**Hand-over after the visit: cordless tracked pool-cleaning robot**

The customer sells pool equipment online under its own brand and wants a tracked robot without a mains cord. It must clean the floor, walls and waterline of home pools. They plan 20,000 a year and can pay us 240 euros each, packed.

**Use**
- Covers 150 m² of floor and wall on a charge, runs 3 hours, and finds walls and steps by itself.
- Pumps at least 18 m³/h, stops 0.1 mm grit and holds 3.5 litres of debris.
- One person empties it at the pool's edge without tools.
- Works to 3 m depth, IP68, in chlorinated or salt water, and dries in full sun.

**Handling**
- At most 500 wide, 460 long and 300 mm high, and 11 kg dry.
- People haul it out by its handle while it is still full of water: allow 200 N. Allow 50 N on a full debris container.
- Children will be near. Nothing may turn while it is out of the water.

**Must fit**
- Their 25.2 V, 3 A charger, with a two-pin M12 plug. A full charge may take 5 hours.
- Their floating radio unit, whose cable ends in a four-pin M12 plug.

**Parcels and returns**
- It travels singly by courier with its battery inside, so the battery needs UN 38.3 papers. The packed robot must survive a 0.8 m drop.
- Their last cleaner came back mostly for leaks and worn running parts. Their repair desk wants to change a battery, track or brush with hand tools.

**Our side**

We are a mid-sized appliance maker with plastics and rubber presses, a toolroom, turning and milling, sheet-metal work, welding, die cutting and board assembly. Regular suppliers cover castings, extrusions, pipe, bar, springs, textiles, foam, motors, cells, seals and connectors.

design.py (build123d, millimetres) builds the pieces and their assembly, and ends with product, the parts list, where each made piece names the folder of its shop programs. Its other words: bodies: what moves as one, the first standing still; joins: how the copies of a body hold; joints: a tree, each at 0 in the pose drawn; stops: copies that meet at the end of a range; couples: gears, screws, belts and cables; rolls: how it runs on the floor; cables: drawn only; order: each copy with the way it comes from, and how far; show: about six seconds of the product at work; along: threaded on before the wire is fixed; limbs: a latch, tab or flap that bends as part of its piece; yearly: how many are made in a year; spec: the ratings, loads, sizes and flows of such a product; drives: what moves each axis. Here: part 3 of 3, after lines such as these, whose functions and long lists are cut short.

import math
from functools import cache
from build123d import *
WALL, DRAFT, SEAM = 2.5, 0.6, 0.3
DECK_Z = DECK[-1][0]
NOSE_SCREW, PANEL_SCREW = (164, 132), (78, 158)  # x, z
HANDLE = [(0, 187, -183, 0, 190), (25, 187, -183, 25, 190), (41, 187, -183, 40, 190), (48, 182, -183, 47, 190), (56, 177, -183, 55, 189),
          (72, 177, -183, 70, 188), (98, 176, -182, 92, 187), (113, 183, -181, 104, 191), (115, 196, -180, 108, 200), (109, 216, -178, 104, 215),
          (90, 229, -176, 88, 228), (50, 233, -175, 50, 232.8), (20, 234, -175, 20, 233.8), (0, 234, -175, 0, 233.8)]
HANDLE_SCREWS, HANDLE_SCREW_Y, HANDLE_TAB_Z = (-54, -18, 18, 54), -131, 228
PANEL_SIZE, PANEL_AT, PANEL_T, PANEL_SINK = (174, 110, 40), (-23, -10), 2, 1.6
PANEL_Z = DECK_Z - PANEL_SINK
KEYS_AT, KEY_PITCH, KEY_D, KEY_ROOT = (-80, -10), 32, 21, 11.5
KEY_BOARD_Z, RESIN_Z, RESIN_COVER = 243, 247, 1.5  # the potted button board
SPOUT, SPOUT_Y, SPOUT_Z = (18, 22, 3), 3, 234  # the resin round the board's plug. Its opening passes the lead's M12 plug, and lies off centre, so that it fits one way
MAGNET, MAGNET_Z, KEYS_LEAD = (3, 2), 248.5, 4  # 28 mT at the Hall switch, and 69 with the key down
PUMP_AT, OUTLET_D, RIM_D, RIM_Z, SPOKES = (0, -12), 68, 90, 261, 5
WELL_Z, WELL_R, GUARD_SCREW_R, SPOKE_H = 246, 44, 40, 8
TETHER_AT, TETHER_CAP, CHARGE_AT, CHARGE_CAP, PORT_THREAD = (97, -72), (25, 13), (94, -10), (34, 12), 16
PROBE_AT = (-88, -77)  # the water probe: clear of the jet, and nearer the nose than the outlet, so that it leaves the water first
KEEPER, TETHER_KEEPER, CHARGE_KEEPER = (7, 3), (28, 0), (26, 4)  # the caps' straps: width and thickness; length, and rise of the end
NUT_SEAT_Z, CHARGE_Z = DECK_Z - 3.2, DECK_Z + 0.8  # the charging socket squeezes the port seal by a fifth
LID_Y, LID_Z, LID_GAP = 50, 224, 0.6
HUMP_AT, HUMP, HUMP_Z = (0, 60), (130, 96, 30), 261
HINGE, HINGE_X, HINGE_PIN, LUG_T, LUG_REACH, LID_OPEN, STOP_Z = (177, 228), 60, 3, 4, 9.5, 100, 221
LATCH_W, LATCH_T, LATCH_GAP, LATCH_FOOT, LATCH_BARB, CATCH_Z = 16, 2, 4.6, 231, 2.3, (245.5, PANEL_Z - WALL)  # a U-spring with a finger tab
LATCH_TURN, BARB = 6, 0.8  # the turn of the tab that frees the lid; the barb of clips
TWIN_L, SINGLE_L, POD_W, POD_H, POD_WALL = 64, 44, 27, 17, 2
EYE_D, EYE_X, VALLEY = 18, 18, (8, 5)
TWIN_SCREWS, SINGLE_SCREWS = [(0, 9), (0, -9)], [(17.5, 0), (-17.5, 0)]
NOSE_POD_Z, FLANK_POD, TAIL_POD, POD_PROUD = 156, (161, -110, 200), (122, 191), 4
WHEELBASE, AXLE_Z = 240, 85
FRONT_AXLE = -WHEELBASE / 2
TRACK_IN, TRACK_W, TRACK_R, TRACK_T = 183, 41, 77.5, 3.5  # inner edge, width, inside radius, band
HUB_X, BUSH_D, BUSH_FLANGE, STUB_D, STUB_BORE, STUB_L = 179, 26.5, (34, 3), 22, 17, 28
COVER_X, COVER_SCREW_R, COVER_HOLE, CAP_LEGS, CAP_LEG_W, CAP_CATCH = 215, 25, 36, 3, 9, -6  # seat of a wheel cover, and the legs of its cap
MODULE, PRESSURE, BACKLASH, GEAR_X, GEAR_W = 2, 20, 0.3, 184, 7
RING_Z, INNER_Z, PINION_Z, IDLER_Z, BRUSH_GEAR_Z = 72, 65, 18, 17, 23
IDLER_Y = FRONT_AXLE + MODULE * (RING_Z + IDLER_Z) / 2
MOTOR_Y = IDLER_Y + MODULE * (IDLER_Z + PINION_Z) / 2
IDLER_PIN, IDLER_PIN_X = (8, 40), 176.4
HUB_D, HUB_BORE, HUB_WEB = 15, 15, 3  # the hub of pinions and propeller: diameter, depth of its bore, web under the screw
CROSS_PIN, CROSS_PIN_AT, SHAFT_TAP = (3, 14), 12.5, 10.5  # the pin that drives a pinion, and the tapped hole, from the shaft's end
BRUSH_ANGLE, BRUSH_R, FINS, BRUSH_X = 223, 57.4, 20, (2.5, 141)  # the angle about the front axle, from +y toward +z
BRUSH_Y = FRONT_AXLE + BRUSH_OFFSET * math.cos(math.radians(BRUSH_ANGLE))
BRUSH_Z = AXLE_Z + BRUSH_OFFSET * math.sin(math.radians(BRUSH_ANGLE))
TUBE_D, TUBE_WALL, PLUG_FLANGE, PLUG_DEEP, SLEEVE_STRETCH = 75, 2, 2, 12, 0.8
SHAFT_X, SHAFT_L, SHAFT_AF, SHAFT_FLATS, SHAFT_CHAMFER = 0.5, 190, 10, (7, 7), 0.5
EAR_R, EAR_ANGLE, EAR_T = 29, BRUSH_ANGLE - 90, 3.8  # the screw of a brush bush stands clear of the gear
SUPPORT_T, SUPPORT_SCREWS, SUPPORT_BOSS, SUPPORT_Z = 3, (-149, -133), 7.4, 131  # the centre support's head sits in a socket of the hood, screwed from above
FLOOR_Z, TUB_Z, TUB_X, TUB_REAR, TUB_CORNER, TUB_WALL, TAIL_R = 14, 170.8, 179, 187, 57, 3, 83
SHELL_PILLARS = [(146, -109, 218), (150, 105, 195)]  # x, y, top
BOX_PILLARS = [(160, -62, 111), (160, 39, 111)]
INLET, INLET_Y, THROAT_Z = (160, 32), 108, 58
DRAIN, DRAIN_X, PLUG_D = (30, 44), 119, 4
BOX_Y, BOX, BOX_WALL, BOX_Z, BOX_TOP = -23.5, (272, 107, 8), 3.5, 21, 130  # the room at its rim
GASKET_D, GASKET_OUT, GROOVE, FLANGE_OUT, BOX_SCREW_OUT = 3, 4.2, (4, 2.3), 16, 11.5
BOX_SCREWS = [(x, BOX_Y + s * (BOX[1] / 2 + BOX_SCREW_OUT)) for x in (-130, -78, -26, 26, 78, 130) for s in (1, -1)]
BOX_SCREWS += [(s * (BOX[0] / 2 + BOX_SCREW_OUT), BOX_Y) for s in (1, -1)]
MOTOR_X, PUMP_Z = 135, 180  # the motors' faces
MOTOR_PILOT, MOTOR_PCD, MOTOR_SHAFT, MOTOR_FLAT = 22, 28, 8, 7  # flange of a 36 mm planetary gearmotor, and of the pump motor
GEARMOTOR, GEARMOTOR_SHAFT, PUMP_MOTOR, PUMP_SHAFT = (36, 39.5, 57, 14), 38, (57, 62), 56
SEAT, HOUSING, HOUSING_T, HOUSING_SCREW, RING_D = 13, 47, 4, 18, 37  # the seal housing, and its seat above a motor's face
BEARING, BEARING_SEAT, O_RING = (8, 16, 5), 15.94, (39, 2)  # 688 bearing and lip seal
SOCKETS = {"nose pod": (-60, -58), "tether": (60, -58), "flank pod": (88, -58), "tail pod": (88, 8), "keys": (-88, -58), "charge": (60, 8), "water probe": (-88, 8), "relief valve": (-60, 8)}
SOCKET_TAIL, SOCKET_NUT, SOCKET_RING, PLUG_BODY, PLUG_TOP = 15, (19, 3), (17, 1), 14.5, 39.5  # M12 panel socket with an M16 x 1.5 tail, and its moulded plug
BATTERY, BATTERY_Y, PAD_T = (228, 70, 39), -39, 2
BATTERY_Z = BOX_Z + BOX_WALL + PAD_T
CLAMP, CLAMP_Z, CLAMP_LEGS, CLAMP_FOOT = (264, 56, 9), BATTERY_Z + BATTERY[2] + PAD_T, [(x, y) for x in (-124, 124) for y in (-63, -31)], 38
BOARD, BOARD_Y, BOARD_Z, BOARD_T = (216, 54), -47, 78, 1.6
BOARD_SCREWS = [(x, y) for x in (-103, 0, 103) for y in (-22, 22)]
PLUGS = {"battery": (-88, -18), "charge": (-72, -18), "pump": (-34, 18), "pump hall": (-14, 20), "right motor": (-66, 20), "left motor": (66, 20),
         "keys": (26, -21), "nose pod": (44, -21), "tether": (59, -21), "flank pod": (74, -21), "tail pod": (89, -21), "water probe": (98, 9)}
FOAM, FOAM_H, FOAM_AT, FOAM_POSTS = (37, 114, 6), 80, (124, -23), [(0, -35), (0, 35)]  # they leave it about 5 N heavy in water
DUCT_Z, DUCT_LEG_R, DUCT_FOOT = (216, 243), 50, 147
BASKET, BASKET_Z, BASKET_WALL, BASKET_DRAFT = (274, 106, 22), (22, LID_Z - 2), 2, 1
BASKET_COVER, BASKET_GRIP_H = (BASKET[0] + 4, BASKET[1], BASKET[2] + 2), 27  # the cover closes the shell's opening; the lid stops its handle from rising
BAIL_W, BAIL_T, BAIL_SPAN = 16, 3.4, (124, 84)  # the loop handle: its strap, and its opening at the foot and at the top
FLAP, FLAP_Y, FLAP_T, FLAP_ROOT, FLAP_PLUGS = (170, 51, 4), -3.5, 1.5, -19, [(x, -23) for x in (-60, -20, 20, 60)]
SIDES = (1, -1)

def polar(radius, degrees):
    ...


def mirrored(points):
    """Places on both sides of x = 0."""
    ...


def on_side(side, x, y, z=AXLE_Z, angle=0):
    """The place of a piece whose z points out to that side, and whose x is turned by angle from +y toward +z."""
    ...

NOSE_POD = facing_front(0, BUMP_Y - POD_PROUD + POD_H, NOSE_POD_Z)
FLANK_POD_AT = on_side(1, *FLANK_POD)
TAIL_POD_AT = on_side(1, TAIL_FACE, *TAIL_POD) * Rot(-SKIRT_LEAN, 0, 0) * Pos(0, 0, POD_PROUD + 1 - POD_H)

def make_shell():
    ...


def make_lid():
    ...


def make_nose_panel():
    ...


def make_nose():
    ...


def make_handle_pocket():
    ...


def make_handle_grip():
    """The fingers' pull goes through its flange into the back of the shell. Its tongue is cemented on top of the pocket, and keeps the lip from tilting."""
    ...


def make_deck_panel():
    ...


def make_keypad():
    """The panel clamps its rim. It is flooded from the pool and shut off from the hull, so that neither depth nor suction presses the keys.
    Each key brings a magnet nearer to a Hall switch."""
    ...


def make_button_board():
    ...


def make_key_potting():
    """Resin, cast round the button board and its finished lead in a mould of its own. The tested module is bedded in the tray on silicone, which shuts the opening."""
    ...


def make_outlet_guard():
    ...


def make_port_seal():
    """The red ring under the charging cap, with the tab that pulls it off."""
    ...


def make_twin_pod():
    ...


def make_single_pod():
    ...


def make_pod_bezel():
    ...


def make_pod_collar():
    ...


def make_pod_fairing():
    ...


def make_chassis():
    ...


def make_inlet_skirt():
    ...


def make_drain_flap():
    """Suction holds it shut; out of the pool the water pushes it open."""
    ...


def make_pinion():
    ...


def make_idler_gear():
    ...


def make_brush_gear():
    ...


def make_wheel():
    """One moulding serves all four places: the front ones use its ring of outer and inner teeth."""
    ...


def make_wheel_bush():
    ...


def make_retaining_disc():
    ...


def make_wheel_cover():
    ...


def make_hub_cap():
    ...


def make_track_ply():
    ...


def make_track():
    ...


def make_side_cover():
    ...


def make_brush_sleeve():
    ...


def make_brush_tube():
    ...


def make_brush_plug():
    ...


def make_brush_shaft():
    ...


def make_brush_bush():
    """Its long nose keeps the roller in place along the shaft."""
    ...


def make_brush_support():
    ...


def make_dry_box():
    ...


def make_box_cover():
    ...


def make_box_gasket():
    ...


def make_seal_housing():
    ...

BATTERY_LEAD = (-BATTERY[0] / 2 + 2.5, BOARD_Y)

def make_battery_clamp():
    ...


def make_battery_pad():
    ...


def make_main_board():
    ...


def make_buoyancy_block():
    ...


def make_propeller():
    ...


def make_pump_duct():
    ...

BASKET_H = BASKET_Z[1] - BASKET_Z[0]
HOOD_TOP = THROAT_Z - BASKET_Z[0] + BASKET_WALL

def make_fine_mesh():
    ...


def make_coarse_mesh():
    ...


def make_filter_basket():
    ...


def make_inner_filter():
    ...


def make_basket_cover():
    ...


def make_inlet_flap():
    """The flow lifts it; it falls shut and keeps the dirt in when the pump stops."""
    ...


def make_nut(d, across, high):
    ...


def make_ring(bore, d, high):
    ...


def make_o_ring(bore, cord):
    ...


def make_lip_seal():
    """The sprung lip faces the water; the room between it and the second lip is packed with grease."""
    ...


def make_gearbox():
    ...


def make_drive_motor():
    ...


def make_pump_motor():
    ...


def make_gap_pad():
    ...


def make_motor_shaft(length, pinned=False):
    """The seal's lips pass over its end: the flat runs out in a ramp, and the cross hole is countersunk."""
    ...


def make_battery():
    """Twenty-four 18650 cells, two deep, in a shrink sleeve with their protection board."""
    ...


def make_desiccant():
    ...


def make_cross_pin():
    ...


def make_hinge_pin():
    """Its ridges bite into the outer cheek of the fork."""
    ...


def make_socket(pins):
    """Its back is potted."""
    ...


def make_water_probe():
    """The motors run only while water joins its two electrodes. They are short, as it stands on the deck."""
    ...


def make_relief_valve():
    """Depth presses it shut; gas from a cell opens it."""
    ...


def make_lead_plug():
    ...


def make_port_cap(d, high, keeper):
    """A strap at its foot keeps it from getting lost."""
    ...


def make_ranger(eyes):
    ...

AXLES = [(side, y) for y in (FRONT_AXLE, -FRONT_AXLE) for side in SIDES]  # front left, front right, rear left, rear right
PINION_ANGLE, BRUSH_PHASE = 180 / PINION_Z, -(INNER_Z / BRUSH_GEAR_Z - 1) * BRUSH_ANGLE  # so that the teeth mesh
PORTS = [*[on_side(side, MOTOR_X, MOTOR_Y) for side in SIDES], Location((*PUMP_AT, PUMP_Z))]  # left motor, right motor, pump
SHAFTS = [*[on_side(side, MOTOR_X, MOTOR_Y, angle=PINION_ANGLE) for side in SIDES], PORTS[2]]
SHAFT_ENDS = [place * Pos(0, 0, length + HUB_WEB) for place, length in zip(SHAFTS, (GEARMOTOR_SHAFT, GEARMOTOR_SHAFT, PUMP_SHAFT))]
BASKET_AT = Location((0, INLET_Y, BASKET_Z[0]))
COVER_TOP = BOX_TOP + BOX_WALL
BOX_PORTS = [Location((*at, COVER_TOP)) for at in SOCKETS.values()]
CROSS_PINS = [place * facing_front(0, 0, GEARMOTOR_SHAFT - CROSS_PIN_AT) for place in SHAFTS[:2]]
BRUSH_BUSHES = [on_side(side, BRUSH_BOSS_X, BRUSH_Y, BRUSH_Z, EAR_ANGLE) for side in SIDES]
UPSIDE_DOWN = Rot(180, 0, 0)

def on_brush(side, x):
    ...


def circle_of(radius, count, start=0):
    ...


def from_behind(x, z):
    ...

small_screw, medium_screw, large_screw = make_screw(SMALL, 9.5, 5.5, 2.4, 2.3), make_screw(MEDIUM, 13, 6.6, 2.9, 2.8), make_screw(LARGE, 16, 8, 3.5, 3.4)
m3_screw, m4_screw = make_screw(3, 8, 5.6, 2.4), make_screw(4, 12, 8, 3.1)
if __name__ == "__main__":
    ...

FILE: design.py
    socket_nut, socket_ring, magnet = make_nut(PORT_THREAD, *SOCKET_NUT), make_o_ring(*SOCKET_RING), make_ring(0, *MAGNET)
    inner_ring, outer_ring = make_ring(BEARING[0], 10.6, BEARING[2]), make_ring(11, BEARING[1], BEARING[2])
    idler_pin, hinge_pin, cross_pin = make_ring(0, *IDLER_PIN), make_hinge_pin(), make_cross_pin()
    wheel, wheel_bush, disc, wheel_cover, hub_cap = make_wheel(), make_wheel_bush(), make_retaining_disc(), make_wheel_cover(), make_hub_cap()
    track, ply, side_cover, pinion, idler, brush_gear = make_track(), make_track_ply(), make_side_cover(), make_pinion(), make_idler_gear(), make_brush_gear()
    sleeve, brush_tube, brush_plug, brush_shaft, brush_bush = make_brush_sleeve(), make_brush_tube(), make_brush_plug(), make_brush_shaft(), make_brush_bush()
    gearbox, drive_motor, drive_shaft = make_gearbox(), make_drive_motor(), make_motor_shaft(GEARMOTOR_SHAFT, pinned=True)
    housing, lip_seal, o_ring, socket, lead_plug = make_seal_housing(), make_lip_seal(), make_o_ring(*O_RING), make_socket(4), make_lead_plug()
    battery_pad, foam, drain_flap = make_battery_pad(), make_buoyancy_block(), make_drain_flap()
    twin_pod, twin_ranger = make_twin_pod(), make_ranger([(EYE_X, 0), (-EYE_X, 0)])
    assembly = Compound(children=[
        Location() * make_chassis(),  # Chassis-1
        Location() * make_nose(),  # Nose-1
        Location() * make_nose_panel(),  # Nose panel-1
        Location() * make_shell(),  # Shell-1
        Location() * make_lid(),  # Lid-1
        Location() * make_handle_pocket(),  # Handle pocket-1
        Location() * make_handle_grip(),  # Handle grip-1
        *[on_side(side, HINGE_X - 6, *HINGE) * hinge_pin for side in SIDES],  # Hinge pin
        *[Location((x, y, top - TUB_WALL)) * UPSIDE_DOWN * large_screw for x, y, top in mirrored(SHELL_PILLARS)],  # Shell screw
        *[from_behind(x, z) * large_screw for x, z in mirrored([NOSE_SCREW])],  # Nose screw
        *[from_behind(x, z) * medium_screw for x, z in mirrored([PANEL_SCREW])],  # Nose panel screw
        *[Location((x, HANDLE_SCREW_Y, HANDLE_TAB_Z - 3.05)) * UPSIDE_DOWN * medium_screw for x in HANDLE_SCREWS],  # Handle screw
        Location((0, INLET_Y, FLOOR_Z)) * make_inlet_skirt(),  # Inlet skirt-1
        *[Location((side * DRAIN_X, INLET_Y, FLOOR_Z)) * drain_flap for side in SIDES],  # Drain flap

        Location((*PANEL_AT, PANEL_Z)) * make_deck_panel(),  # Deck panel-1
        Location((*KEYS_AT, KEY_BOARD_Z)) * make_button_board(),  # Button board-1
        Location(KEYS_AT) * make_key_potting(),  # Key potting-1
        Location() * make_keypad(),  # Keypad-1
        *[Location((KEYS_AT[0], KEYS_AT[1] + k * KEY_PITCH, MAGNET_Z)) * magnet for k in (1, 0, -1)],  # Key magnet
        Location((*PUMP_AT, WELL_Z)) * make_outlet_guard(),  # Outlet guard-1
        *[Location((*PUMP_AT, WELL_Z - WALL)) * place * UPSIDE_DOWN * small_screw for place in circle_of(GUARD_SCREW_R, 3, 90)],  # Guard screw
        Location((*TETHER_AT, DECK_Z)) * socket,  # Tether socket-1
        Location((*TETHER_AT, DECK_Z)) * make_port_cap(*TETHER_CAP, TETHER_KEEPER),  # Tether cap-1
        Location((*CHARGE_AT, DECK_Z)) * make_port_seal(),  # Port seal-1
        Location((*CHARGE_AT, CHARGE_Z)) * make_socket(2),  # Charging socket-1
        Location((*CHARGE_AT, CHARGE_Z)) * make_port_cap(*CHARGE_CAP, CHARGE_KEEPER),  # Charging cap-1
        Location((*PROBE_AT, DECK_Z)) * make_water_probe(),  # Water probe-1
        *[Location((*at, NUT_SEAT_Z - SOCKET_NUT[1])) * socket_nut for at in (TETHER_AT, CHARGE_AT, PROBE_AT)],  # Port nut

        *[place * twin_pod for place in (NOSE_POD, FLANK_POD_AT)],  # Twin pod
        *[place * twin_ranger for place in (NOSE_POD, FLANK_POD_AT)],  # Twin range sensor
        TAIL_POD_AT * make_single_pod(),  # Single pod-1
        TAIL_POD_AT * make_ranger([(0, 0)]),  # Single range sensor-1
        NOSE_POD * make_pod_bezel(),  # Pod bezel-1
        FLANK_POD_AT * make_pod_fairing(),  # Pod fairing-1
        TAIL_POD_AT * make_pod_collar(),  # Pod collar-1
        *[place * Pos(*at, -POD_WALL) * UPSIDE_DOWN * small_screw for place, screws in ((NOSE_POD, TWIN_SCREWS), (FLANK_POD_AT, TWIN_SCREWS), (TAIL_POD_AT, SINGLE_SCREWS)) for at in screws],  # Pod screw

        Location() * make_dry_box(),  # Dry box-1
        Location() * make_box_cover(),  # Box cover-1
        Location((0, BOX_Y, BOX_TOP - GROOVE[1] / 2)) * make_box_gasket(),  # Box gasket-1
        *[Location((x, y, COVER_TOP)) * medium_screw for x, y in BOX_SCREWS],  # Box screw
        *[Location((x, y, top - TUB_WALL)) * UPSIDE_DOWN * large_screw for x, y, top in mirrored(BOX_PILLARS)],  # Box mount screw
        *[place * socket for place in (*BOX_PORTS[:4], BOX_PORTS[6])],  # Sensor socket
        BOX_PORTS[4] * make_socket(8),  # Keys socket-1
        BOX_PORTS[5] * make_socket(2),  # Supply socket-1
        BOX_PORTS[7] * make_relief_valve(),  # Relief valve-1
        *[place * Pos(0, 0, 0.375 * SOCKET_RING[1]) * socket_ring for place in BOX_PORTS],  # Socket O-ring
        *[place * Pos(0, 0, -BOX_WALL - SOCKET_NUT[1]) * socket_nut for place in BOX_PORTS],  # Socket nut
        *[place * lead_plug for place in (*BOX_PORTS[:4], BOX_PORTS[6])],  # Sensor plug
        BOX_PORTS[4] * lead_plug,  # Keys plug-1
        BOX_PORTS[5] * lead_plug,  # Supply plug-1
        Location((0, BATTERY_Y, BATTERY_Z)) * make_battery(),  # Battery-1
        *[Location((0, BOARD_Y, z)) * battery_pad for z in (BATTERY_Z - PAD_T, CLAMP_Z - 1.5 * PAD_T)],  # Battery pad
        Location((0, 0, CLAMP_Z)) * make_battery_clamp(),  # Battery clamp-1
        *[Location((x, y, CLAMP_FOOT + WALL)) * medium_screw for x, y in CLAMP_LEGS],  # Clamp screw
        Location((0, BOARD_Y, BOARD_Z)) * make_main_board(),  # Main board-1
        *[Location((x, BOARD_Y + y, BOARD_Z + BOARD_T)) * small_screw for x, y in BOARD_SCREWS],  # Board screw
        Location((0, 14, BOX_Z + BOX_WALL)) * make_desiccant(),  # Desiccant-1
        *[Location((x, y, COVER_TOP)) * foam for x, y in mirrored([FOAM_AT])],  # Buoyancy block

        *[place * gearbox for place in PORTS[:2]],  # Drive gearbox
        *[place * drive_motor for place in PORTS[:2]],  # Drive motor
        *[place * drive_shaft for place in SHAFTS[:2]],  # Drive shaft
        PORTS[2] * make_pump_motor(),  # Pump motor-1
        PORTS[2] * make_gap_pad(),  # Gap pad-1
        PORTS[2] * make_motor_shaft(PUMP_SHAFT),  # Pump shaft-1
        *[port * place * Pos(0, 0, BOX_WALL) * m3_screw for port in PORTS for place in circle_of(MOTOR_PCD / 2, 4, 45)],  # Motor screw, thread lock
        *[port * Pos(0, 0, SEAT) * housing for port in PORTS],  # Seal housing
        *[port * Pos(0, 0, SEAT + 0.77) * o_ring for port in PORTS],  # Housing O-ring
        *[port * Pos(0, 0, SEAT + 1 - BEARING[2]) * outer_ring for port in PORTS],  # Bearing outer ring
        *[port * Pos(0, 0, SEAT + 1 - BEARING[2]) * inner_ring for port in PORTS],  # Bearing inner ring
        *[port * Pos(0, 0, SEAT + 3) * lip_seal for port in PORTS],  # Lip seal
        *[port * Pos(x * HOUSING_SCREW, y * HOUSING_SCREW, SEAT + HOUSING_T) * medium_screw for port in PORTS for x in SIDES for y in SIDES],  # Housing screw
        *[place * m4_screw for place in SHAFT_ENDS],  # Shaft screw, thread lock
        *[place * cross_pin for place in CROSS_PINS],  # Cross pin
        PORTS[2] * Pos(0, 0, PUMP_SHAFT - HUB_BORE) * make_propeller(),  # Propeller-1
        Location((*PUMP_AT, DUCT_Z[0])) * make_pump_duct(),  # Pump duct-1
        *[Location((*PUMP_AT, DUCT_FOOT + WALL)) * place * medium_screw for place in circle_of(DUCT_LEG_R, 4, 45)],  # Duct screw

        *[on_side(side, GEAR_X, MOTOR_Y, angle=PINION_ANGLE) * pinion for side in SIDES],  # Pinion
        *[on_side(side, GEAR_X, IDLER_Y) * idler for side in SIDES],  # Idler gear
        *[on_side(side, IDLER_PIN_X, IDLER_Y) * idler_pin for side in SIDES],  # Idler pin
        *[on_side(side, GEAR_X, y) * wheel for side, y in AXLES],  # Wheel
        *[on_side(side, HUB_X, y) * wheel_bush for side, y in AXLES],  # Wheel bush
        *[on_side(side, HUB_X + STUB_L, y) * disc for side, y in AXLES],  # Retaining disc
        *[on_side(side, HUB_X + STUB_L + WALL, y) * large_screw for side, y in AXLES],  # Axle screw
        *[on_side(side, COVER_X, y) * wheel_cover for side, y in AXLES],  # Wheel cover
        *[on_side(side, COVER_X + WALL, y) * place * small_screw for side, y in AXLES for place in circle_of(COVER_SCREW_R, 3)],  # Wheel cover screw
        *[on_side(side, COVER_X, y) * hub_cap for side, y in AXLES],  # Hub cap
        *[on_side(side, TRACK_IN, 0, angle=90 - 90 * side) * track for side in SIDES],  # Track
        *[on_side(side, TRACK_IN, 0, angle=90 - 90 * side) * ply for side in SIDES],  # Track ply
        *[on_side(side, HUB_X, 0, angle=90 - 90 * side) * side_cover for side in SIDES],  # Side cover

        *[on_side(side, BRUSH_X[0], BRUSH_Y, BRUSH_Z) * sleeve for side in SIDES],  # Brush sleeve
        *[on_brush(side, BRUSH_X[0] + PLUG_FLANGE) * brush_tube for side in SIDES],  # Brush tube
        *[place * brush_plug for side in SIDES for place in (on_brush(side, BRUSH_X[0]), on_brush(side, BRUSH_X[1]) * UPSIDE_DOWN)],  # Brush plug
        *[on_brush(side, SHAFT_X) * brush_shaft for side in SIDES],  # Brush shaft
        *[on_brush(side, GEAR_X) * brush_gear for side in SIDES],  # Brush gear
        *[place * brush_bush for place in BRUSH_BUSHES],  # Brush bush
        *[place * Pos(EAR_R, 0, EAR_T) * small_screw for place in BRUSH_BUSHES],  # Bush screw

        on_side(1, 0, BRUSH_Y, BRUSH_Z) * make_brush_support(),  # Brush support-1
        *[Location((0, y, SUPPORT_Z + WALL)) * medium_screw for y in SUPPORT_SCREWS],  # Support screw

        BASKET_AT * make_filter_basket(),  # Filter basket-1
        BASKET_AT * make_fine_mesh(),  # Fine filter mesh-1
        BASKET_AT * make_inner_filter(),  # Inner filter-1
        BASKET_AT * make_coarse_mesh(),  # Coarse filter mesh-1
        BASKET_AT * Pos(0, 0, HOOD_TOP) * make_inlet_flap(),  # Inlet flap-1
        BASKET_AT * Pos(0, 0, BASKET_H) * make_basket_cover(),  # Basket cover-1
    ])


# ======== The product

def made(name, material, finish):
    return {name: {"folder": name.lower().replace(" ", "_"), "material": material, "finish": finish}}


def bought(names, what, **words):
    return {name: {"bought": what, **words} for name in names.split("; ")}


def copies(name, *numbers):
    """Copies by number, or the first so many."""
    return [f"{name}-{k}" for k in (numbers if len(numbers) > 1 else range(1, numbers[0] + 1))]


def thread(male, d, pitch, z0, z1, x=0, y=0):
    return {"male": male, "d": d, "pitch": pitch, "from": [x, y, z0], "to": [x, y, z1]}


def point(place, *at):
    return list((place * Pos(*at)).position)


def way(place, z=1):
    return list(place.z_axis.direction * z)


def put(names, source=None, travel=None, **words):
    step = {"put": [names] if isinstance(names, str) else names, **words}
    return step | ({"from": source, "travel": travel} if source else {})


def group(name, *steps):
    return {"group": name, "steps": list(steps)}


WHITE, GREY, SLATE, DARK, ORANGE = "#eef1f5 plastic", "#7c8592 plastic", "#4b5665 plastic", "#2b2f36 plastic", "#e8481c plastic"
STAINLESS = {"material": "stainless steel 316", "finish": "stainless steel"}
GEARMOTOR_NAME = "planetary gear motor 36 mm, 51:1, 24 V, 110 rpm, 1.5 N m, Hall encoder, long cross-drilled stainless shaft"
PUMP_MOTOR_NAME = "brushless motor 57 mm, 24 V, 80 W, 3000 rpm, 0.25 N m, Hall sensors, stainless shaft"
FLANGE_THREADS = [thread(False, 3, 0.5, 0, -7, *polar(MOTOR_PCD / 2, 45 + 90 * k)) for k in range(4)]
SOCKET = {"material": "PA6", "finish": "black plastic", "grams": 9, "threads": [thread(True, PORT_THREAD, 1.5, 0, -SOCKET_TAIL), thread(False, 12, 1, 4, -5)]}
FITTING = {**SOCKET, "threads": SOCKET["threads"][:1]}
SOCKET_CAP = {"material": "PA6", "finish": DARK, "grams": 6, "threads": [thread(True, 12, 1, 4, -3)]}
LEAD_PLUG = {"material": "PA6", "finish": "black plastic", "grams": 12, "threads": [thread(True, 12, 1, 4, -4.5)]}
TETHER_NAME, CHARGE_NAME = "circular connector M12, 4 pins, IP68, with screw cap", "charging connector M12, 2 pins, 30 V, 5 A, IP68, with screw cap"

pieces = {
    **made("Chassis", "ASA", GREY), **made("Nose", "ASA", GREY), **made("Shell", "ASA", WHITE), **made("Nose panel", "ASA", WHITE), **made("Lid", "ASA", WHITE),
    **made("Handle pocket", "ASA", ORANGE), **made("Handle grip", "ASA", ORANGE), **made("Deck panel", "PC", "#27384b plastic"), **made("Keypad", "silicone", "#4a5563 rubber"),
    **made("Outlet guard", "ASA", "#c3c8cf plastic"), **made("Port seal", "silicone", "#c8202a rubber"), **made("Inlet skirt", "rubber EPDM", "black rubber"), **made("Drain flap", "rubber EPDM", "black rubber"),
    **made("Twin pod", "PC", "#11131f plastic"), **made("Single pod", "PC", "#11131f plastic"), **made("Pod bezel", "ASA", "#c3c8cf plastic"), **made("Pod fairing", "ASA", WHITE), **made("Pod collar", "ASA", WHITE),
    **made("Dry box", "PBT-GF30", "black plastic"), **made("Box cover", "PBT-GF30", "black plastic"), **made("Box gasket", "silicone", "#c8202a rubber"), **made("Seal housing", "PBT-GF30", "black plastic"),
    **made("Battery clamp", "ABS", DARK), **made("Battery pad", "foam", "black foam"), **made("Buoyancy block", "foam", "white foam"),
    **made("Main board", "FR4", "green"), **made("Button board", "FR4", "green"), **made("Propeller", "PA6-GF30", ORANGE), **made("Pump duct", "ASA", DARK),
    **made("Pinion", "acetal (POM)", "white plastic"), **made("Idler gear", "acetal (POM)", "white plastic"), **made("Brush gear", "acetal (POM)", "white plastic"),
    **made("Wheel", "acetal (POM)", DARK), **made("Wheel bush", "HDPE", "white plastic"), **made("Retaining disc", "HDPE", "white plastic"),
    **made("Wheel cover", "ASA", SLATE), **made("Hub cap", "ASA", "#b9c4cf plastic"), **made("Side cover", "ASA", SLATE), **made("Track", "rubber EPDM", "#25282e rubber"),
    **made("Brush sleeve", "rubber EPDM", "#4a5360 rubber"), **made("Brush tube", "PVC", "grey plastic"), **made("Brush plug", "PVC", "grey plastic"), **made("Brush shaft", "stainless steel 316", "stainless steel"),
    **made("Brush bush", "acetal (POM)", DARK), **made("Brush support", "acetal (POM)", DARK),
    **made("Filter basket", "PP", DARK), **made("Inner filter", "PP", GREY), **made("Basket cover", "PP", DARK), **made("Inlet flap", "rubber EPDM", "black rubber"),
    **bought("Fine filter mesh", "woven PP filter mesh, 70 micron", material="PP", finish="white fabric", grams=9),
    **bought("Coarse filter mesh", "woven PP filter mesh, 180 micron", material="PP", finish="white fabric", grams=10),
    **bought("Track ply", "endless woven polyester belt fabric 38 x 0.6, heat-set, 70 N at 1% stretch", material="fabric", finish="black fabric", grams=15),
    **bought("Drive gearbox", GEARMOTOR_NAME, material="steel and zinc", finish="steel", grams=182, threads=FLANGE_THREADS),
    **bought("Drive motor", GEARMOTOR_NAME, material="zinc steel", finish="grey zinc steel", grams=227),
    **bought("Drive shaft", GEARMOTOR_NAME, **STAINLESS, grams=16, threads=[thread(False, 4, 0.7, GEARMOTOR_SHAFT, GEARMOTOR_SHAFT - SHAFT_TAP)]),
    **bought("Pump motor", PUMP_MOTOR_NAME, material="steel and aluminium", finish="black paint", grams=600, threads=FLANGE_THREADS),
    **bought("Pump shaft", PUMP_MOTOR_NAME, **STAINLESS, grams=23, threads=[thread(False, 4, 0.7, PUMP_SHAFT, PUMP_SHAFT - SHAFT_TAP)]),
    **bought("Battery", "lithium-ion battery pack 6S4P, 21.6 V, 10 Ah, with protection board and thermistor", material="cells in PVC sleeve", finish="blue plastic", grams=1250),
    **bought("Desiccant", "silica gel bag 20 g", material="paper", finish="#c9a46a paper", grams=20),
    **bought("Bearing outer ring; Bearing inner ring", "BEARING 688"),
    **bought("Lip seal", "rotary shaft seal 8 x 16 x 5, twin lip, FKM, stainless spring", material="rubber FKM", finish="brown rubber", grams=2),
    **bought("Housing O-ring", "ORING 39x2", material="rubber EPDM"), **bought("Socket O-ring", "ORING 17x1", material="rubber EPDM"),
    **bought("Sensor socket", "circular connector M12 A, 4 pins, panel, IP68", **SOCKET), **bought("Sensor plug", "moulded cable plug M12 A, 4 pins, IP68", **LEAD_PLUG),
    **bought("Keys socket", "circular connector M12 A, 8 pins, panel, IP68", **SOCKET), **bought("Keys plug", "moulded cable plug M12 A, 8 pins, IP68", **LEAD_PLUG),
    **bought("Supply socket", "circular connector M12 T, 2 pins, 5 A, panel, IP68", **SOCKET), **bought("Supply plug", "moulded cable plug M12 T, 2 pins, 5 A, IP68", **LEAD_PLUG),
    **bought("Water probe", "water probe M16 x 1.5, two stainless electrodes, IP68", **FITTING), **bought("Relief valve", "one-way pressure relief valve M16 x 1.5, opens at 0.6 bar, IP68", **FITTING),
    **bought("Gap pad", "self-adhesive thermal gap pad 185 x 38 x 3, 3 W/mK", material="silicone", finish="grey rubber", grams=55),
    **bought("Socket nut; Port nut", "panel nut M16 x 1.5 of an M12 connector, 19 across flats", **STAINLESS, grams=2.7, threads=[thread(False, PORT_THREAD, 1.5, 0, SOCKET_NUT[1])]),
    **bought("Key potting", "clear two-part polyurethane potting resin", material="resin", finish="clear", grams=13),
    **bought("Key magnet", "MAGNET 3x2", material="samarium cobalt"),
    **bought("Tether socket", TETHER_NAME, **SOCKET), **bought("Tether cap", TETHER_NAME, **SOCKET_CAP),
    **bought("Charging socket", CHARGE_NAME, **SOCKET), **bought("Charging cap", CHARGE_NAME, **SOCKET_CAP),
    **bought("Twin range sensor", "underwater ultrasonic and infrared laser range sensor, 5 V, serial, IP68", material="epoxy", finish="#0b0c18 plastic", grams=18),
    **bought("Single range sensor", "underwater ultrasonic range sensor, 5 V, serial, IP68", material="epoxy", finish="#0b0c18 plastic", grams=9),
    **bought("Idler pin", "ISO2338 8x40", **STAINLESS), **bought("Hinge pin", "hinge pin 3 x 12, knurled at one end", **STAINLESS, grams=0.7),
    **bought("Cross pin", "slotted spring pin ISO 8752 3 x 14, stainless", material="stainless steel 304", finish="stainless steel", grams=0.5),
    **bought("Shell screw; Nose screw; Box mount screw; Axle screw", "TAPPING 4.2x16", **STAINLESS),
    **bought("Nose panel screw; Handle screw; Box screw; Clamp screw; Housing screw; Duct screw; Support screw", "TAPPING 3.5x13", **STAINLESS),
    **bought("Guard screw; Pod screw; Board screw; Wheel cover screw; Bush screw", "TAPPING 2.9x9.5", **STAINLESS),
    **bought("Motor screw, thread lock", "ISO7045 M3x8", **STAINLESS), **bought("Shaft screw, thread lock", "ISO7045 M4x12", **STAINLESS),
}

bodies = {"frame": ["Chassis-1"], "lid": ["Lid-1"], "pump": ["Pump shaft-1", "Propeller-1", "Shaft screw, thread lock-3", "Bearing inner ring-3"],
          "basket": ["Filter basket-1", "Fine filter mesh-1", "Inner filter-1", "Coarse filter mesh-1", "Inlet flap-1", "Basket cover-1"]}
joints = [{"name": "pump", "type": "hinge", "on": "frame", "moves": "pump", "at": [*PUMP_AT, PUMP_Z], "axis": [0, 0, 1]},
          {"name": "lid", "type": "hinge", "on": "frame", "moves": "lid", "at": [0, *HINGE], "axis": [-1, 0, 0], "range": [0, LID_OPEN], "after": {"latch": LATCH_TURN}, "holds_by": "hand"},
          {"name": "basket", "type": "slide", "on": "frame", "moves": "basket", "at": [0, INLET_Y, BASKET_Z[0]], "axis": [0, 0, 1], "range": [0, 215], "comes_out": True, "after": {"latch": LATCH_TURN, "lid": LID_OPEN}, "holds_by": "hand"}]
couples, drives = [], [{"joint": "pump", "by": ["Pump motor-1", "Pump shaft-1"], "rated": 0.25, "peak": 0.5, "speed": 18000, "brake": False}]
joins = [["Handle grip-1", "Handle pocket-1", "glue"], ["Deck panel-1", "Shell-1", "glue"], ["Inlet skirt-1", "Chassis-1", "snap"],
         ["Button board-1", "Key potting-1", "glue"], ["Key potting-1", "Shell-1", "glue"], *[[name, "Keypad-1", "glue"] for name in copies("Key magnet", 3)],
         ["Pod bezel-1", "Nose panel-1", "glue"], ["Pod fairing-1", "Shell-1", "glue"], ["Pod collar-1", "Shell-1", "glue"], ["Single range sensor-1", "Single pod-1", "glue"],
         ["Gap pad-1", "Pump motor-1", "glue"], ["Desiccant-1", "Dry box-1", "glue"], ["Battery pad-1", "Dry box-1", "glue"], ["Battery pad-2", "Battery clamp-1", "glue"],
         ["Fine filter mesh-1", "Filter basket-1", "weld"], ["Coarse filter mesh-1", "Inner filter-1", "weld"],
         ["Inlet flap-1", "Filter basket-1", "snap"], ["Basket cover-1", "Filter basket-1", "snap"]]
for k, (shaft, port) in enumerate(zip(("Drive shaft-1", "Drive shaft-2", "Pump shaft-1"), PORTS), 1):
    # The outer ring and the seal are pressed into the loose housing. The inner ring slides on to its shaft by hand, so that no press force passes through the balls or the motor;
    # a medium-strength anaerobic retaining compound, put on its seat only, keeps it from creeping, and lets go under a puller.
    joins += [[f"Bearing outer ring-{k}", f"Seal housing-{k}", "press"], [f"Lip seal-{k}", f"Seal housing-{k}", "press"], [f"Bearing inner ring-{k}", shaft, "glue"]]
for k, hand in ((1, "left"), (2, "right")):
    turning = {f"{hand} track": (FRONT_AXLE, AXLE_Z), f"{hand} rear wheel": (-FRONT_AXLE, AXLE_Z), f"{hand} idler": (IDLER_Y, AXLE_Z), f"{hand} pinion": (MOTOR_Y, AXLE_Z), f"{hand} brush": (BRUSH_Y, BRUSH_Z)}
    joints += [{"name": name, "type": "hinge", "on": "frame", "moves": name, "at": [SIDES[k - 1] * (100 if "brush" in name else GEAR_X), *at], "axis": [1, 0, 0]} for name, at in turning.items()]
    for name, n in ((f"{hand} track", k), (f"{hand} rear wheel", k + 2)):
        bodies[name] = [f"Wheel-{n}", f"Wheel cover-{n}", f"Hub cap-{n}", *copies("Wheel cover screw", 3 * n - 2, 3 * n - 1, 3 * n)]
        joins += [[f"Hub cap-{n}", f"Wheel cover-{n}", "snap"]]
    bodies[f"{hand} idler"] = [f"Idler gear-{k}"]
    bodies[f"{hand} pinion"] = [f"Pinion-{k}", f"Drive shaft-{k}", f"Cross pin-{k}", f"Shaft screw, thread lock-{k}", f"Bearing inner ring-{k}"]
    bodies[f"{hand} brush"] = [f"Brush sleeve-{k}", f"Brush tube-{k}", *copies("Brush plug", 2 * k - 1, 2 * k), f"Brush shaft-{k}", f"Brush gear-{k}"]
    couples += [{"follows": f"{hand} idler", "drive": f"{hand} track", "ratio": -RING_Z / IDLER_Z, "between": [f"Idler gear-{k}", f"Wheel-{k}"]},
                {"follows": f"{hand} pinion", "drive": f"{hand} idler", "ratio": -IDLER_Z / PINION_Z, "between": [f"Pinion-{k}", f"Idler gear-{k}"]},
                {"follows": f"{hand} brush", "drive": f"{hand} track", "ratio": INNER_Z / BRUSH_GEAR_Z, "between": [f"Brush gear-{k}", f"Wheel-{k}"]},
                {"follows": f"{hand} rear wheel", "drive": f"{hand} track", "between": [f"Wheel-{k + 2}", f"Wheel-{k}"], "belt": f"Track-{k}"}]
    drives += [{"joint": f"{hand} track", "by": [f"Drive gearbox-{k}", f"Drive shaft-{k}"], "rated": 3, "peak": 6, "speed": 160, "brake": False}]
    joins += [[f"Brush sleeve-{k}", f"Brush tube-{k}", "press"], *[[end, f"Brush tube-{k}", "glue"] for end in copies("Brush plug", 2 * k - 1, 2 * k)],
              [f"Brush gear-{k}", f"Brush shaft-{k}", "press"], [f"Cross pin-{k}", f"Drive shaft-{k}", "press"], [f"Idler pin-{k}", "Chassis-1", "press"], [f"Hinge pin-{k}", "Shell-1", "press"],
              [f"Track ply-{k}", f"Track-{k}", "overmould"], [f"Side cover-{k}", "Chassis-1", "snap"], [f"Drain flap-{k}", "Chassis-1", "snap"], [f"Buoyancy block-{k}", "Box cover-1", "glue"], [f"Twin range sensor-{k}", f"Twin pod-{k}", "glue"]]

UP, DOWN, FRONT, BACK = [0, 0, 1], [0, 0, -1], [0, -1, 0], [0, 1, 0]


def housing_steps(k):
    """A greased fitting sleeve covers the end of the shaft while the housing goes on."""
    out = way(PORTS[k - 1])
    return [group(f"housing {k}", put(f"Seal housing-{k}"), put([f"Bearing outer ring-{k}", f"Bearing inner ring-{k}"], way(PORTS[k - 1], -1), 10),
                  put(f"Lip seal-{k}", out, 10), put(f"Housing O-ring-{k}", way(PORTS[k - 1], -1), 10)),
            put(copies("Motor screw, thread lock", *range(4 * k - 3, 4 * k + 1)), out, 25), put(f"@housing {k}", out, 55), put(copies("Housing screw", *range(4 * k - 3, 4 * k + 1)), out, 20)]


def socket_steps(k, socket):
    return [group(f"socket {k}", put(socket), put(f"Socket O-ring-{k}", DOWN, 20)), put(f"@socket {k}", UP, 20), put(f"Socket nut-{k}", DOWN, 20)]


def pod_steps(name, place, cup, housing, sensor, screws):
    return [group(name, put(housing), put(sensor, way(place, -1), 20), put(cup, way(place, -1), 20), put(copies("Pod screw", *screws), way(place, -1), 15)), put(f"@{name}", way(place), 30)]


def motor_steps(k):
    return [put([f"Drive gearbox-{k}", f"Drive motor-{k}", f"Drive shaft-{k}"], path=[[-SIDES[k - 1] * (GEARMOTOR_SHAFT + 0.7), 0, 0], [0, 0, 80]]), *housing_steps(k),
            put(f"Cross pin-{k}", way(CROSS_PINS[k - 1]), 15)]


def brush_steps(k):
    out = [SIDES[k - 1], 0, 0]
    return [group(f"brush {k}", put(f"Brush tube-{k}"), put(f"Brush sleeve-{k}", out, 145), put(f"Brush plug-{2 * k - 1}", [-out[0], 0, 0], 30), put(f"Brush plug-{2 * k}", out, 30)),
            put(f"@brush {k}", path=[[13 * out[0], 0, 0], [0, 0, -120]]), put(f"Brush shaft-{k}", out, 215), put(f"Brush bush-{k}", out, 85), put(f"Bush screw-{k}", out, 30), put(f"Brush gear-{k}", out, 15)]


def side_steps(k):
    out, both = [SIDES[k - 1], 0, 0], (k, k + 2)
    return [put(f"Pinion-{k}", out, 55), put(f"Shaft screw, thread lock-{k}", out, 35), put(f"Idler pin-{k}", out, 35), put(f"Idler gear-{k}", out, 40), put(copies("Wheel bush", *both), out, 35),
            put(copies("Wheel", *both), out, 35), put(copies("Retaining disc", *both), out, 20), put(copies("Axle screw", *both), out, 30),
            group(f"track {k}", put(f"Track-{k}"), put(f"Track ply-{k}", [-out[0], 0, 0], 45)), put(f"@track {k}", out, 45),  # the ply lies in the track's mould, and comes with it
            put(copies("Wheel cover", *both), out, 15), put([f"Wheel cover screw-{3 * n - i}" for n in both for i in range(3)], out, 20), put(copies("Hub cap", *both), out, 25), put(f"Side cover-{k}", out, 60)]


order = [
    put("Chassis-1"), put(["Inlet skirt-1", *copies("Drain flap", 2)], DOWN, 15),
    put("Brush support-1", DOWN, 130), put(copies("Support screw", 2), UP, 20), *brush_steps(1), *brush_steps(2),
    put("Nose-1", FRONT, 90), put(copies("Nose screw", 2), BACK, 20),
    group("nose panel", put("Nose panel-1"), *pod_steps("nose pod", NOSE_POD, "Pod bezel-1", "Twin pod-1", "Twin range sensor-1", (1, 2))),
    put("@nose panel", UP, 60), put(copies("Nose panel screw", 2), BACK, 20),
    group("dry box", put("Dry box-1"), put(["Battery pad-1", "Desiccant-1"], UP, 115), put("Battery-1", UP, 115),
          group("clamp", put("Battery clamp-1"), put("Battery pad-2", DOWN, 40)), put("@clamp", UP, 100), put(copies("Clamp screw", 4), UP, 105),
          put("Main board-1", UP, 60), put(copies("Board screw", 6), UP, 65), *motor_steps(1), *motor_steps(2), put("Box gasket-1", UP, 10),
          group("box cover", put("Box cover-1"), group("pump motor", put(["Pump motor-1", "Pump shaft-1"]), put("Gap pad-1", DOWN, 55)), put("@pump motor", DOWN, 115), *housing_steps(3),
                *[step for k, socket in enumerate([*copies("Sensor socket", 4), "Keys socket-1", "Supply socket-1", "Sensor socket-5", "Relief valve-1"], 1) for step in socket_steps(k, socket)]),
          put("@box cover", UP, 25), put(copies("Box screw", len(BOX_SCREWS)), UP, 20), put("Propeller-1", UP, 20), put("Shaft screw, thread lock-3", UP, 15),
          put("Pump duct-1", UP, 100), put(copies("Duct screw", 4), UP, 110), put(copies("Buoyancy block", 2), UP, 30)),
    put("@dry box", UP, 210), put(copies("Box mount screw", 4), DOWN, 125), *side_steps(1), *side_steps(2),
    group("shell", put("Shell-1"), group("handle", put("Handle pocket-1"), put("Handle grip-1", FRONT, 15)), put("@handle", DOWN, 130), put(copies("Handle screw", 4), DOWN, 20),
          *pod_steps("flank pod", FLANK_POD_AT, "Pod fairing-1", "Twin pod-2", "Twin range sensor-2", (3, 4)),
          *pod_steps("tail pod", TAIL_POD_AT, "Pod collar-1", "Single pod-1", "Single range sensor-1", (5, 6)),
          group("key module", put("Button board-1"), put("Key potting-1", in_place="poured")), put("@key module", UP, 30), group("keys", put("Keypad-1"), put(copies("Key magnet", 3), DOWN, 10)),
          put("@keys", UP, 20), put("Deck panel-1", UP, 10), put("Outlet guard-1", UP, 20), put(copies("Guard screw", 3), DOWN, 15),
          put("Port seal-1", UP, 10), put(["Tether socket-1", "Charging socket-1", "Water probe-1"], UP, 25), put(copies("Port nut", 3), DOWN, 20), put(["Tether cap-1", "Charging cap-1"], UP, 12)),
    # The plugs hang on their leads, and are screwed on while the shell is held above
    put([*copies("Sensor plug", 5), "Keys plug-1"], UP, 90), put("Supply plug-1", path=[[0, 0, 15], [12, -18, 0], [0, 0, 75]]), put("@shell", UP, 130), put(copies("Shell screw", 4), DOWN, 230),
    group("basket", put("Filter basket-1"), put("Fine filter mesh-1", UP, 205), put("Inlet flap-1", UP, 170),
          group("inner filter", put("Inner filter-1"), put("Coarse filter mesh-1", UP, 205)), put("@inner filter", UP, 205), put("Basket cover-1", UP, 20)),
    put("@basket", UP, 245), put("Lid-1", UP, 45), put("Hinge pin-1", [1, 0, 0], 20), put("Hinge pin-2", [-1, 0, 0], 20),
]


def cable(d, *through, finish="black rubber"):
    return {"d": d, "finish": finish, "through": [["frame", list(at), list(heading)] for at, heading in through]}


def key(number):
    x, y, out = KEYS_AT[0], KEYS_AT[1] + KEY_PITCH * (2 - number), 1 if number < 3 else -1
    box = [[x + side * KEY_ROOT, y + side * KEY_ROOT, PANEL_Z + side * 5.2] for side in (-1, 1)]
    return {"name": f"key {number}", "of": "Keypad-1", "box": box, "at": [x, y + out * KEY_ROOT, PANEL_Z], "axis": [out, 0, 0], "range": [0, 6], "with": [f"Key magnet-{number}"]}


def plug_at(name):
    x, y = PLUGS[name]
    return (x, BOARD_Y + y, BOARD_Z + BOARD_T), UP


def fold(x, out, back, z):
    """Slack in a lead: it runs out along one y to that end of the box, turns, and comes back along another."""
    end, r = math.copysign(1, x), abs(back - out) / 2
    return [((x - end * r, out, z), [end, 0, 0]), ((x, (out + back) / 2, z), [0, math.copysign(1, back - out), 0]), ((x - end * r, back, z), [-end, 0, 0])]


def pigtail(name, *between):
    """From the main board to the back of a socket. Like the pump's leads it is about 300 long, so that the cover stands on edge beside the box while they are plugged in."""
    return cable(3, plug_at(name), *between, ((*SOCKETS[name], COVER_TOP - SOCKET_TAIL), UP))


def lead(name, d, *onward):
    """From a plug on the box's cover. Those to the shell have a loop, so that it lifts far enough to unscrew them."""
    return cable(d, ((*SOCKETS[name], COVER_TOP + PLUG_TOP), UP), *onward)


LEFT, RIGHT = [1, 0, 0], [-1, 0, 0]
MOTOR_REAR = MOTOR_X - sum(GEARMOTOR[1:]) - 4.5
# Rails: the battery gives 21.6 V (25.2 V full), 8 A at most, through a 10 A fuse to the main board; its step-down converter gives 5 V, 1 A, and a regulator 3.3 V, 0.5 A.
# Both are off until the power key starts the converter; the controller then holds it on. Off, only the keys' 3.3 V standby rail lives, and the robot takes about 0.1 mA.
# Charging: 25.2 V, 3 A, from the charging socket by the supply socket, through its own fuse and a blocking diode to the battery.
# Drive motors: one DRV8871 bridge each, limited to 2 A; motor and Hall encoder share a six-core lead. There are no brakes.
# Pump motor: three MOSFET half bridges over a shunt, 4 A rated and 8 A peak, by a three-core lead; its Hall sensors by a five-core lead.
# Range sensors and tether (radio float): 5 V and a serial line each, by a jacketed lead and a sealed socket. Keys: the standby rail, three inputs and a lamp. Water probe: an output and an analogue input.
# There is no stop button: the power key switches the bridges and the rails off, and no motor runs while the water probe is dry.
cables = [
    cable(4, ((*BATTERY_LEAD, BATTERY_Z + BATTERY[2]), UP), ((*BATTERY_LEAD, 92), UP), (plug_at("battery")[0], DOWN), finish="red rubber"),
    cable(3, plug_at("left motor"), ((35, -24, 108), RIGHT), ((8, -10, 102), DOWN), ((MOTOR_REAR, MOTOR_Y - 7, AXLE_Z), LEFT)),
    cable(3, plug_at("right motor"), ((-40, -24, 108), LEFT), ((-6, -14, 102), DOWN), ((-MOTOR_REAR, MOTOR_Y - 7, AXLE_Z), RIGHT)),
    cable(4, plug_at("pump"), ((-52, -29, 98), RIGHT), *fold(-128, -29, -61, 100), ((-42, -61, 99), LEFT), ((-17, -40, 100), BACK), ((-17, -22, PUMP_Z - PUMP_MOTOR[1]), UP), finish="red rubber"),
    cable(3, plug_at("pump hall"), ((1, -30, 95), LEFT), *fold(122, -54, -30, 95), ((16, -34, 102), RIGHT), ((0, -34, PUMP_Z - PUMP_MOTOR[1]), UP)),
    pigtail("keys", ((44, -72, 104), LEFT), *fold(112, -72, -48, 107), ((-72, -54, 105), RIGHT)),
    pigtail("nose pod", ((62, -64, 100), LEFT), *fold(126, -64, -40, 103), ((-44, -54, 103), RIGHT)),
    pigtail("tether", ((43, -68, 96), RIGHT), *fold(-64, -70, -44, 95), ((44, -50, 101), LEFT)),
    pigtail("flank pod", ((56, -60, 104), RIGHT), *fold(-40, -64, -36, 107), ((72, -44, 103), LEFT)),
    pigtail("tail pod", ((71, -56, 108), RIGHT), *fold(-16, -52, -26, 112), ((68, -26, 112), LEFT), ((88, -8, 106.5), BACK)),
    pigtail("charge", ((-88, -70, 102), RIGHT), *fold(-122, -70, -42, 110), ((34, -40, 111), LEFT), ((60, -8, 106.5), BACK)),
    pigtail("water probe", ((82, -36, 99), RIGHT), ((-66, -32, 111), RIGHT), *fold(-124, -22, 8, 107)),
    lead("keys", KEYS_LEAD, ((-88, -84, 196), FRONT), ((-82, -110, 178), DOWN), ((-74, -88, 160), BACK), ((-74, -36, 176), BACK), ((*KEYS_AT, SPOUT_Z - 12), UP), ((*KEYS_AT, KEY_BOARD_Z), UP)),
    lead("nose pod", 4, ((-56, -80, 192), FRONT), ((EYE_X, -148, NOSE_POD_Z), FRONT), (point(NOSE_POD, EYE_X, 0, 6), FRONT)),
    lead("tether", 4, ((60, -82, 194), FRONT), ((64, -112, 174), DOWN), ((86, -100, 152), [1, 0.5, 0]), ((100, -88, 180), UP), ((*TETHER_AT, DECK_Z - SOCKET_TAIL), UP)),
    lead("flank pod", 4, ((72, -68, 205), RIGHT), ((42, -95, 205), FRONT), ((75, -122, 203), LEFT), (point(FLANK_POD_AT, -EYE_X, 0, -30), LEFT), (point(FLANK_POD_AT, -EYE_X, 0, 6), LEFT)),
    lead("charge", 5, ((62, -14, 195), FRONT), ((64, -36, 173), DOWN), ((79, -24, 153), [1, 0.8, 0]), ((94, -12, 173), UP), ((*CHARGE_AT, CHARGE_Z - SOCKET_TAIL), UP)),
    lead("water probe", 4, ((-90, 27, 191), BACK), ((-95, 46, 172), DOWN), ((-100, 27, 153), FRONT), ((-100, -40, 160), FRONT), ((-98, -70, 195), UP), ((*PROBE_AT, DECK_Z - SOCKET_TAIL), UP)),
    lead("tail pod", 4, ((90, 27, 191), BACK), ((112, 45, 184), LEFT), ((148, 45, 164), LEFT), ((167, 68, 156), BACK), ((167, 108, 156), BACK), ((146, 126, 172), UP),
         (point(TAIL_POD_AT, 0, 0, -3), LEFT), (point(TAIL_POD_AT, 0, 0, 6), LEFT)),
]

product = {
    "name": "Cordless tracked pool cleaning robot",
    "yearly": 20000,
    "pieces": pieces,
    "bodies": bodies,
    "joins": joins,
    "joints": joints,
    "couples": couples,
    "drives": drives,
    "stops": [{"joint": "lid", "at": at, "between": ["Lid-1", "Shell-1"]} for at in (0, LID_OPEN)] + [{"joint": "basket", "at": 0, "between": ["Filter basket-1", "Chassis-1"]}],
    "limbs": [{"name": "latch", "of": "Lid-1", "box": [[-LATCH_W / 2 - 1, LID_Y - 3, LATCH_FOOT + 2], [LATCH_W / 2 + 1, LID_Y + 3.5, HUMP_Z + 1]],
               "at": [0, LID_Y + LID_GAP + LATCH_T / 2, LATCH_FOOT + 2], "axis": [-1, 0, 0], "range": [0, LATCH_TURN]},
              {"name": "inlet flap", "of": "Inlet flap-1", "box": [[-FLAP[0], FLAP_ROOT, -1], [FLAP[0], FLAP[1], FLAP_T + 1]],
               "at": point(BASKET_AT, 0, FLAP_ROOT, HOOD_TOP + FLAP_T), "axis": [1, 0, 0], "range": [0, 70]},
              key(1), key(2), key(3)],
    "rolls": {"along": FRONT, "wheels": [["left track", "Wheel-1"], ["right track", "Wheel-2"]]},
    "cables": cables,
    "order": order,
    "show": [{"move": {"roll": 500, "pump": 2880}, "seconds": 3.5, "steady": True},
             {"move": {"latch": LATCH_TURN}, "seconds": 0.2}, {"move": {"lid": LID_OPEN}, "seconds": 1}, {"move": {"basket": 200}, "seconds": 1.3}],
    # It takes 100 W as it climbs, and 70 W on average.
    "spec": {"grams": 9800, "size": [450, 411, 270], "volts": 21.6, "watts": 100, "run_hours": 3, "ip": 68, "depth_m": 3,
             # It is lifted out by the handle with its hull full of water; the basket comes out full too.
             "loads": [{"on": "Handle grip-1", "newtons": 200, "way": FRONT, "at": [0, -178, HANDLE[-1][1] - 6]},
                       {"on": "Basket cover-1", "newtons": 50, "way": UP, "at": point(BASKET_AT, 0, 0, BASKET_H + BASKET_GRIP_H - BAIL_T)}]},
}
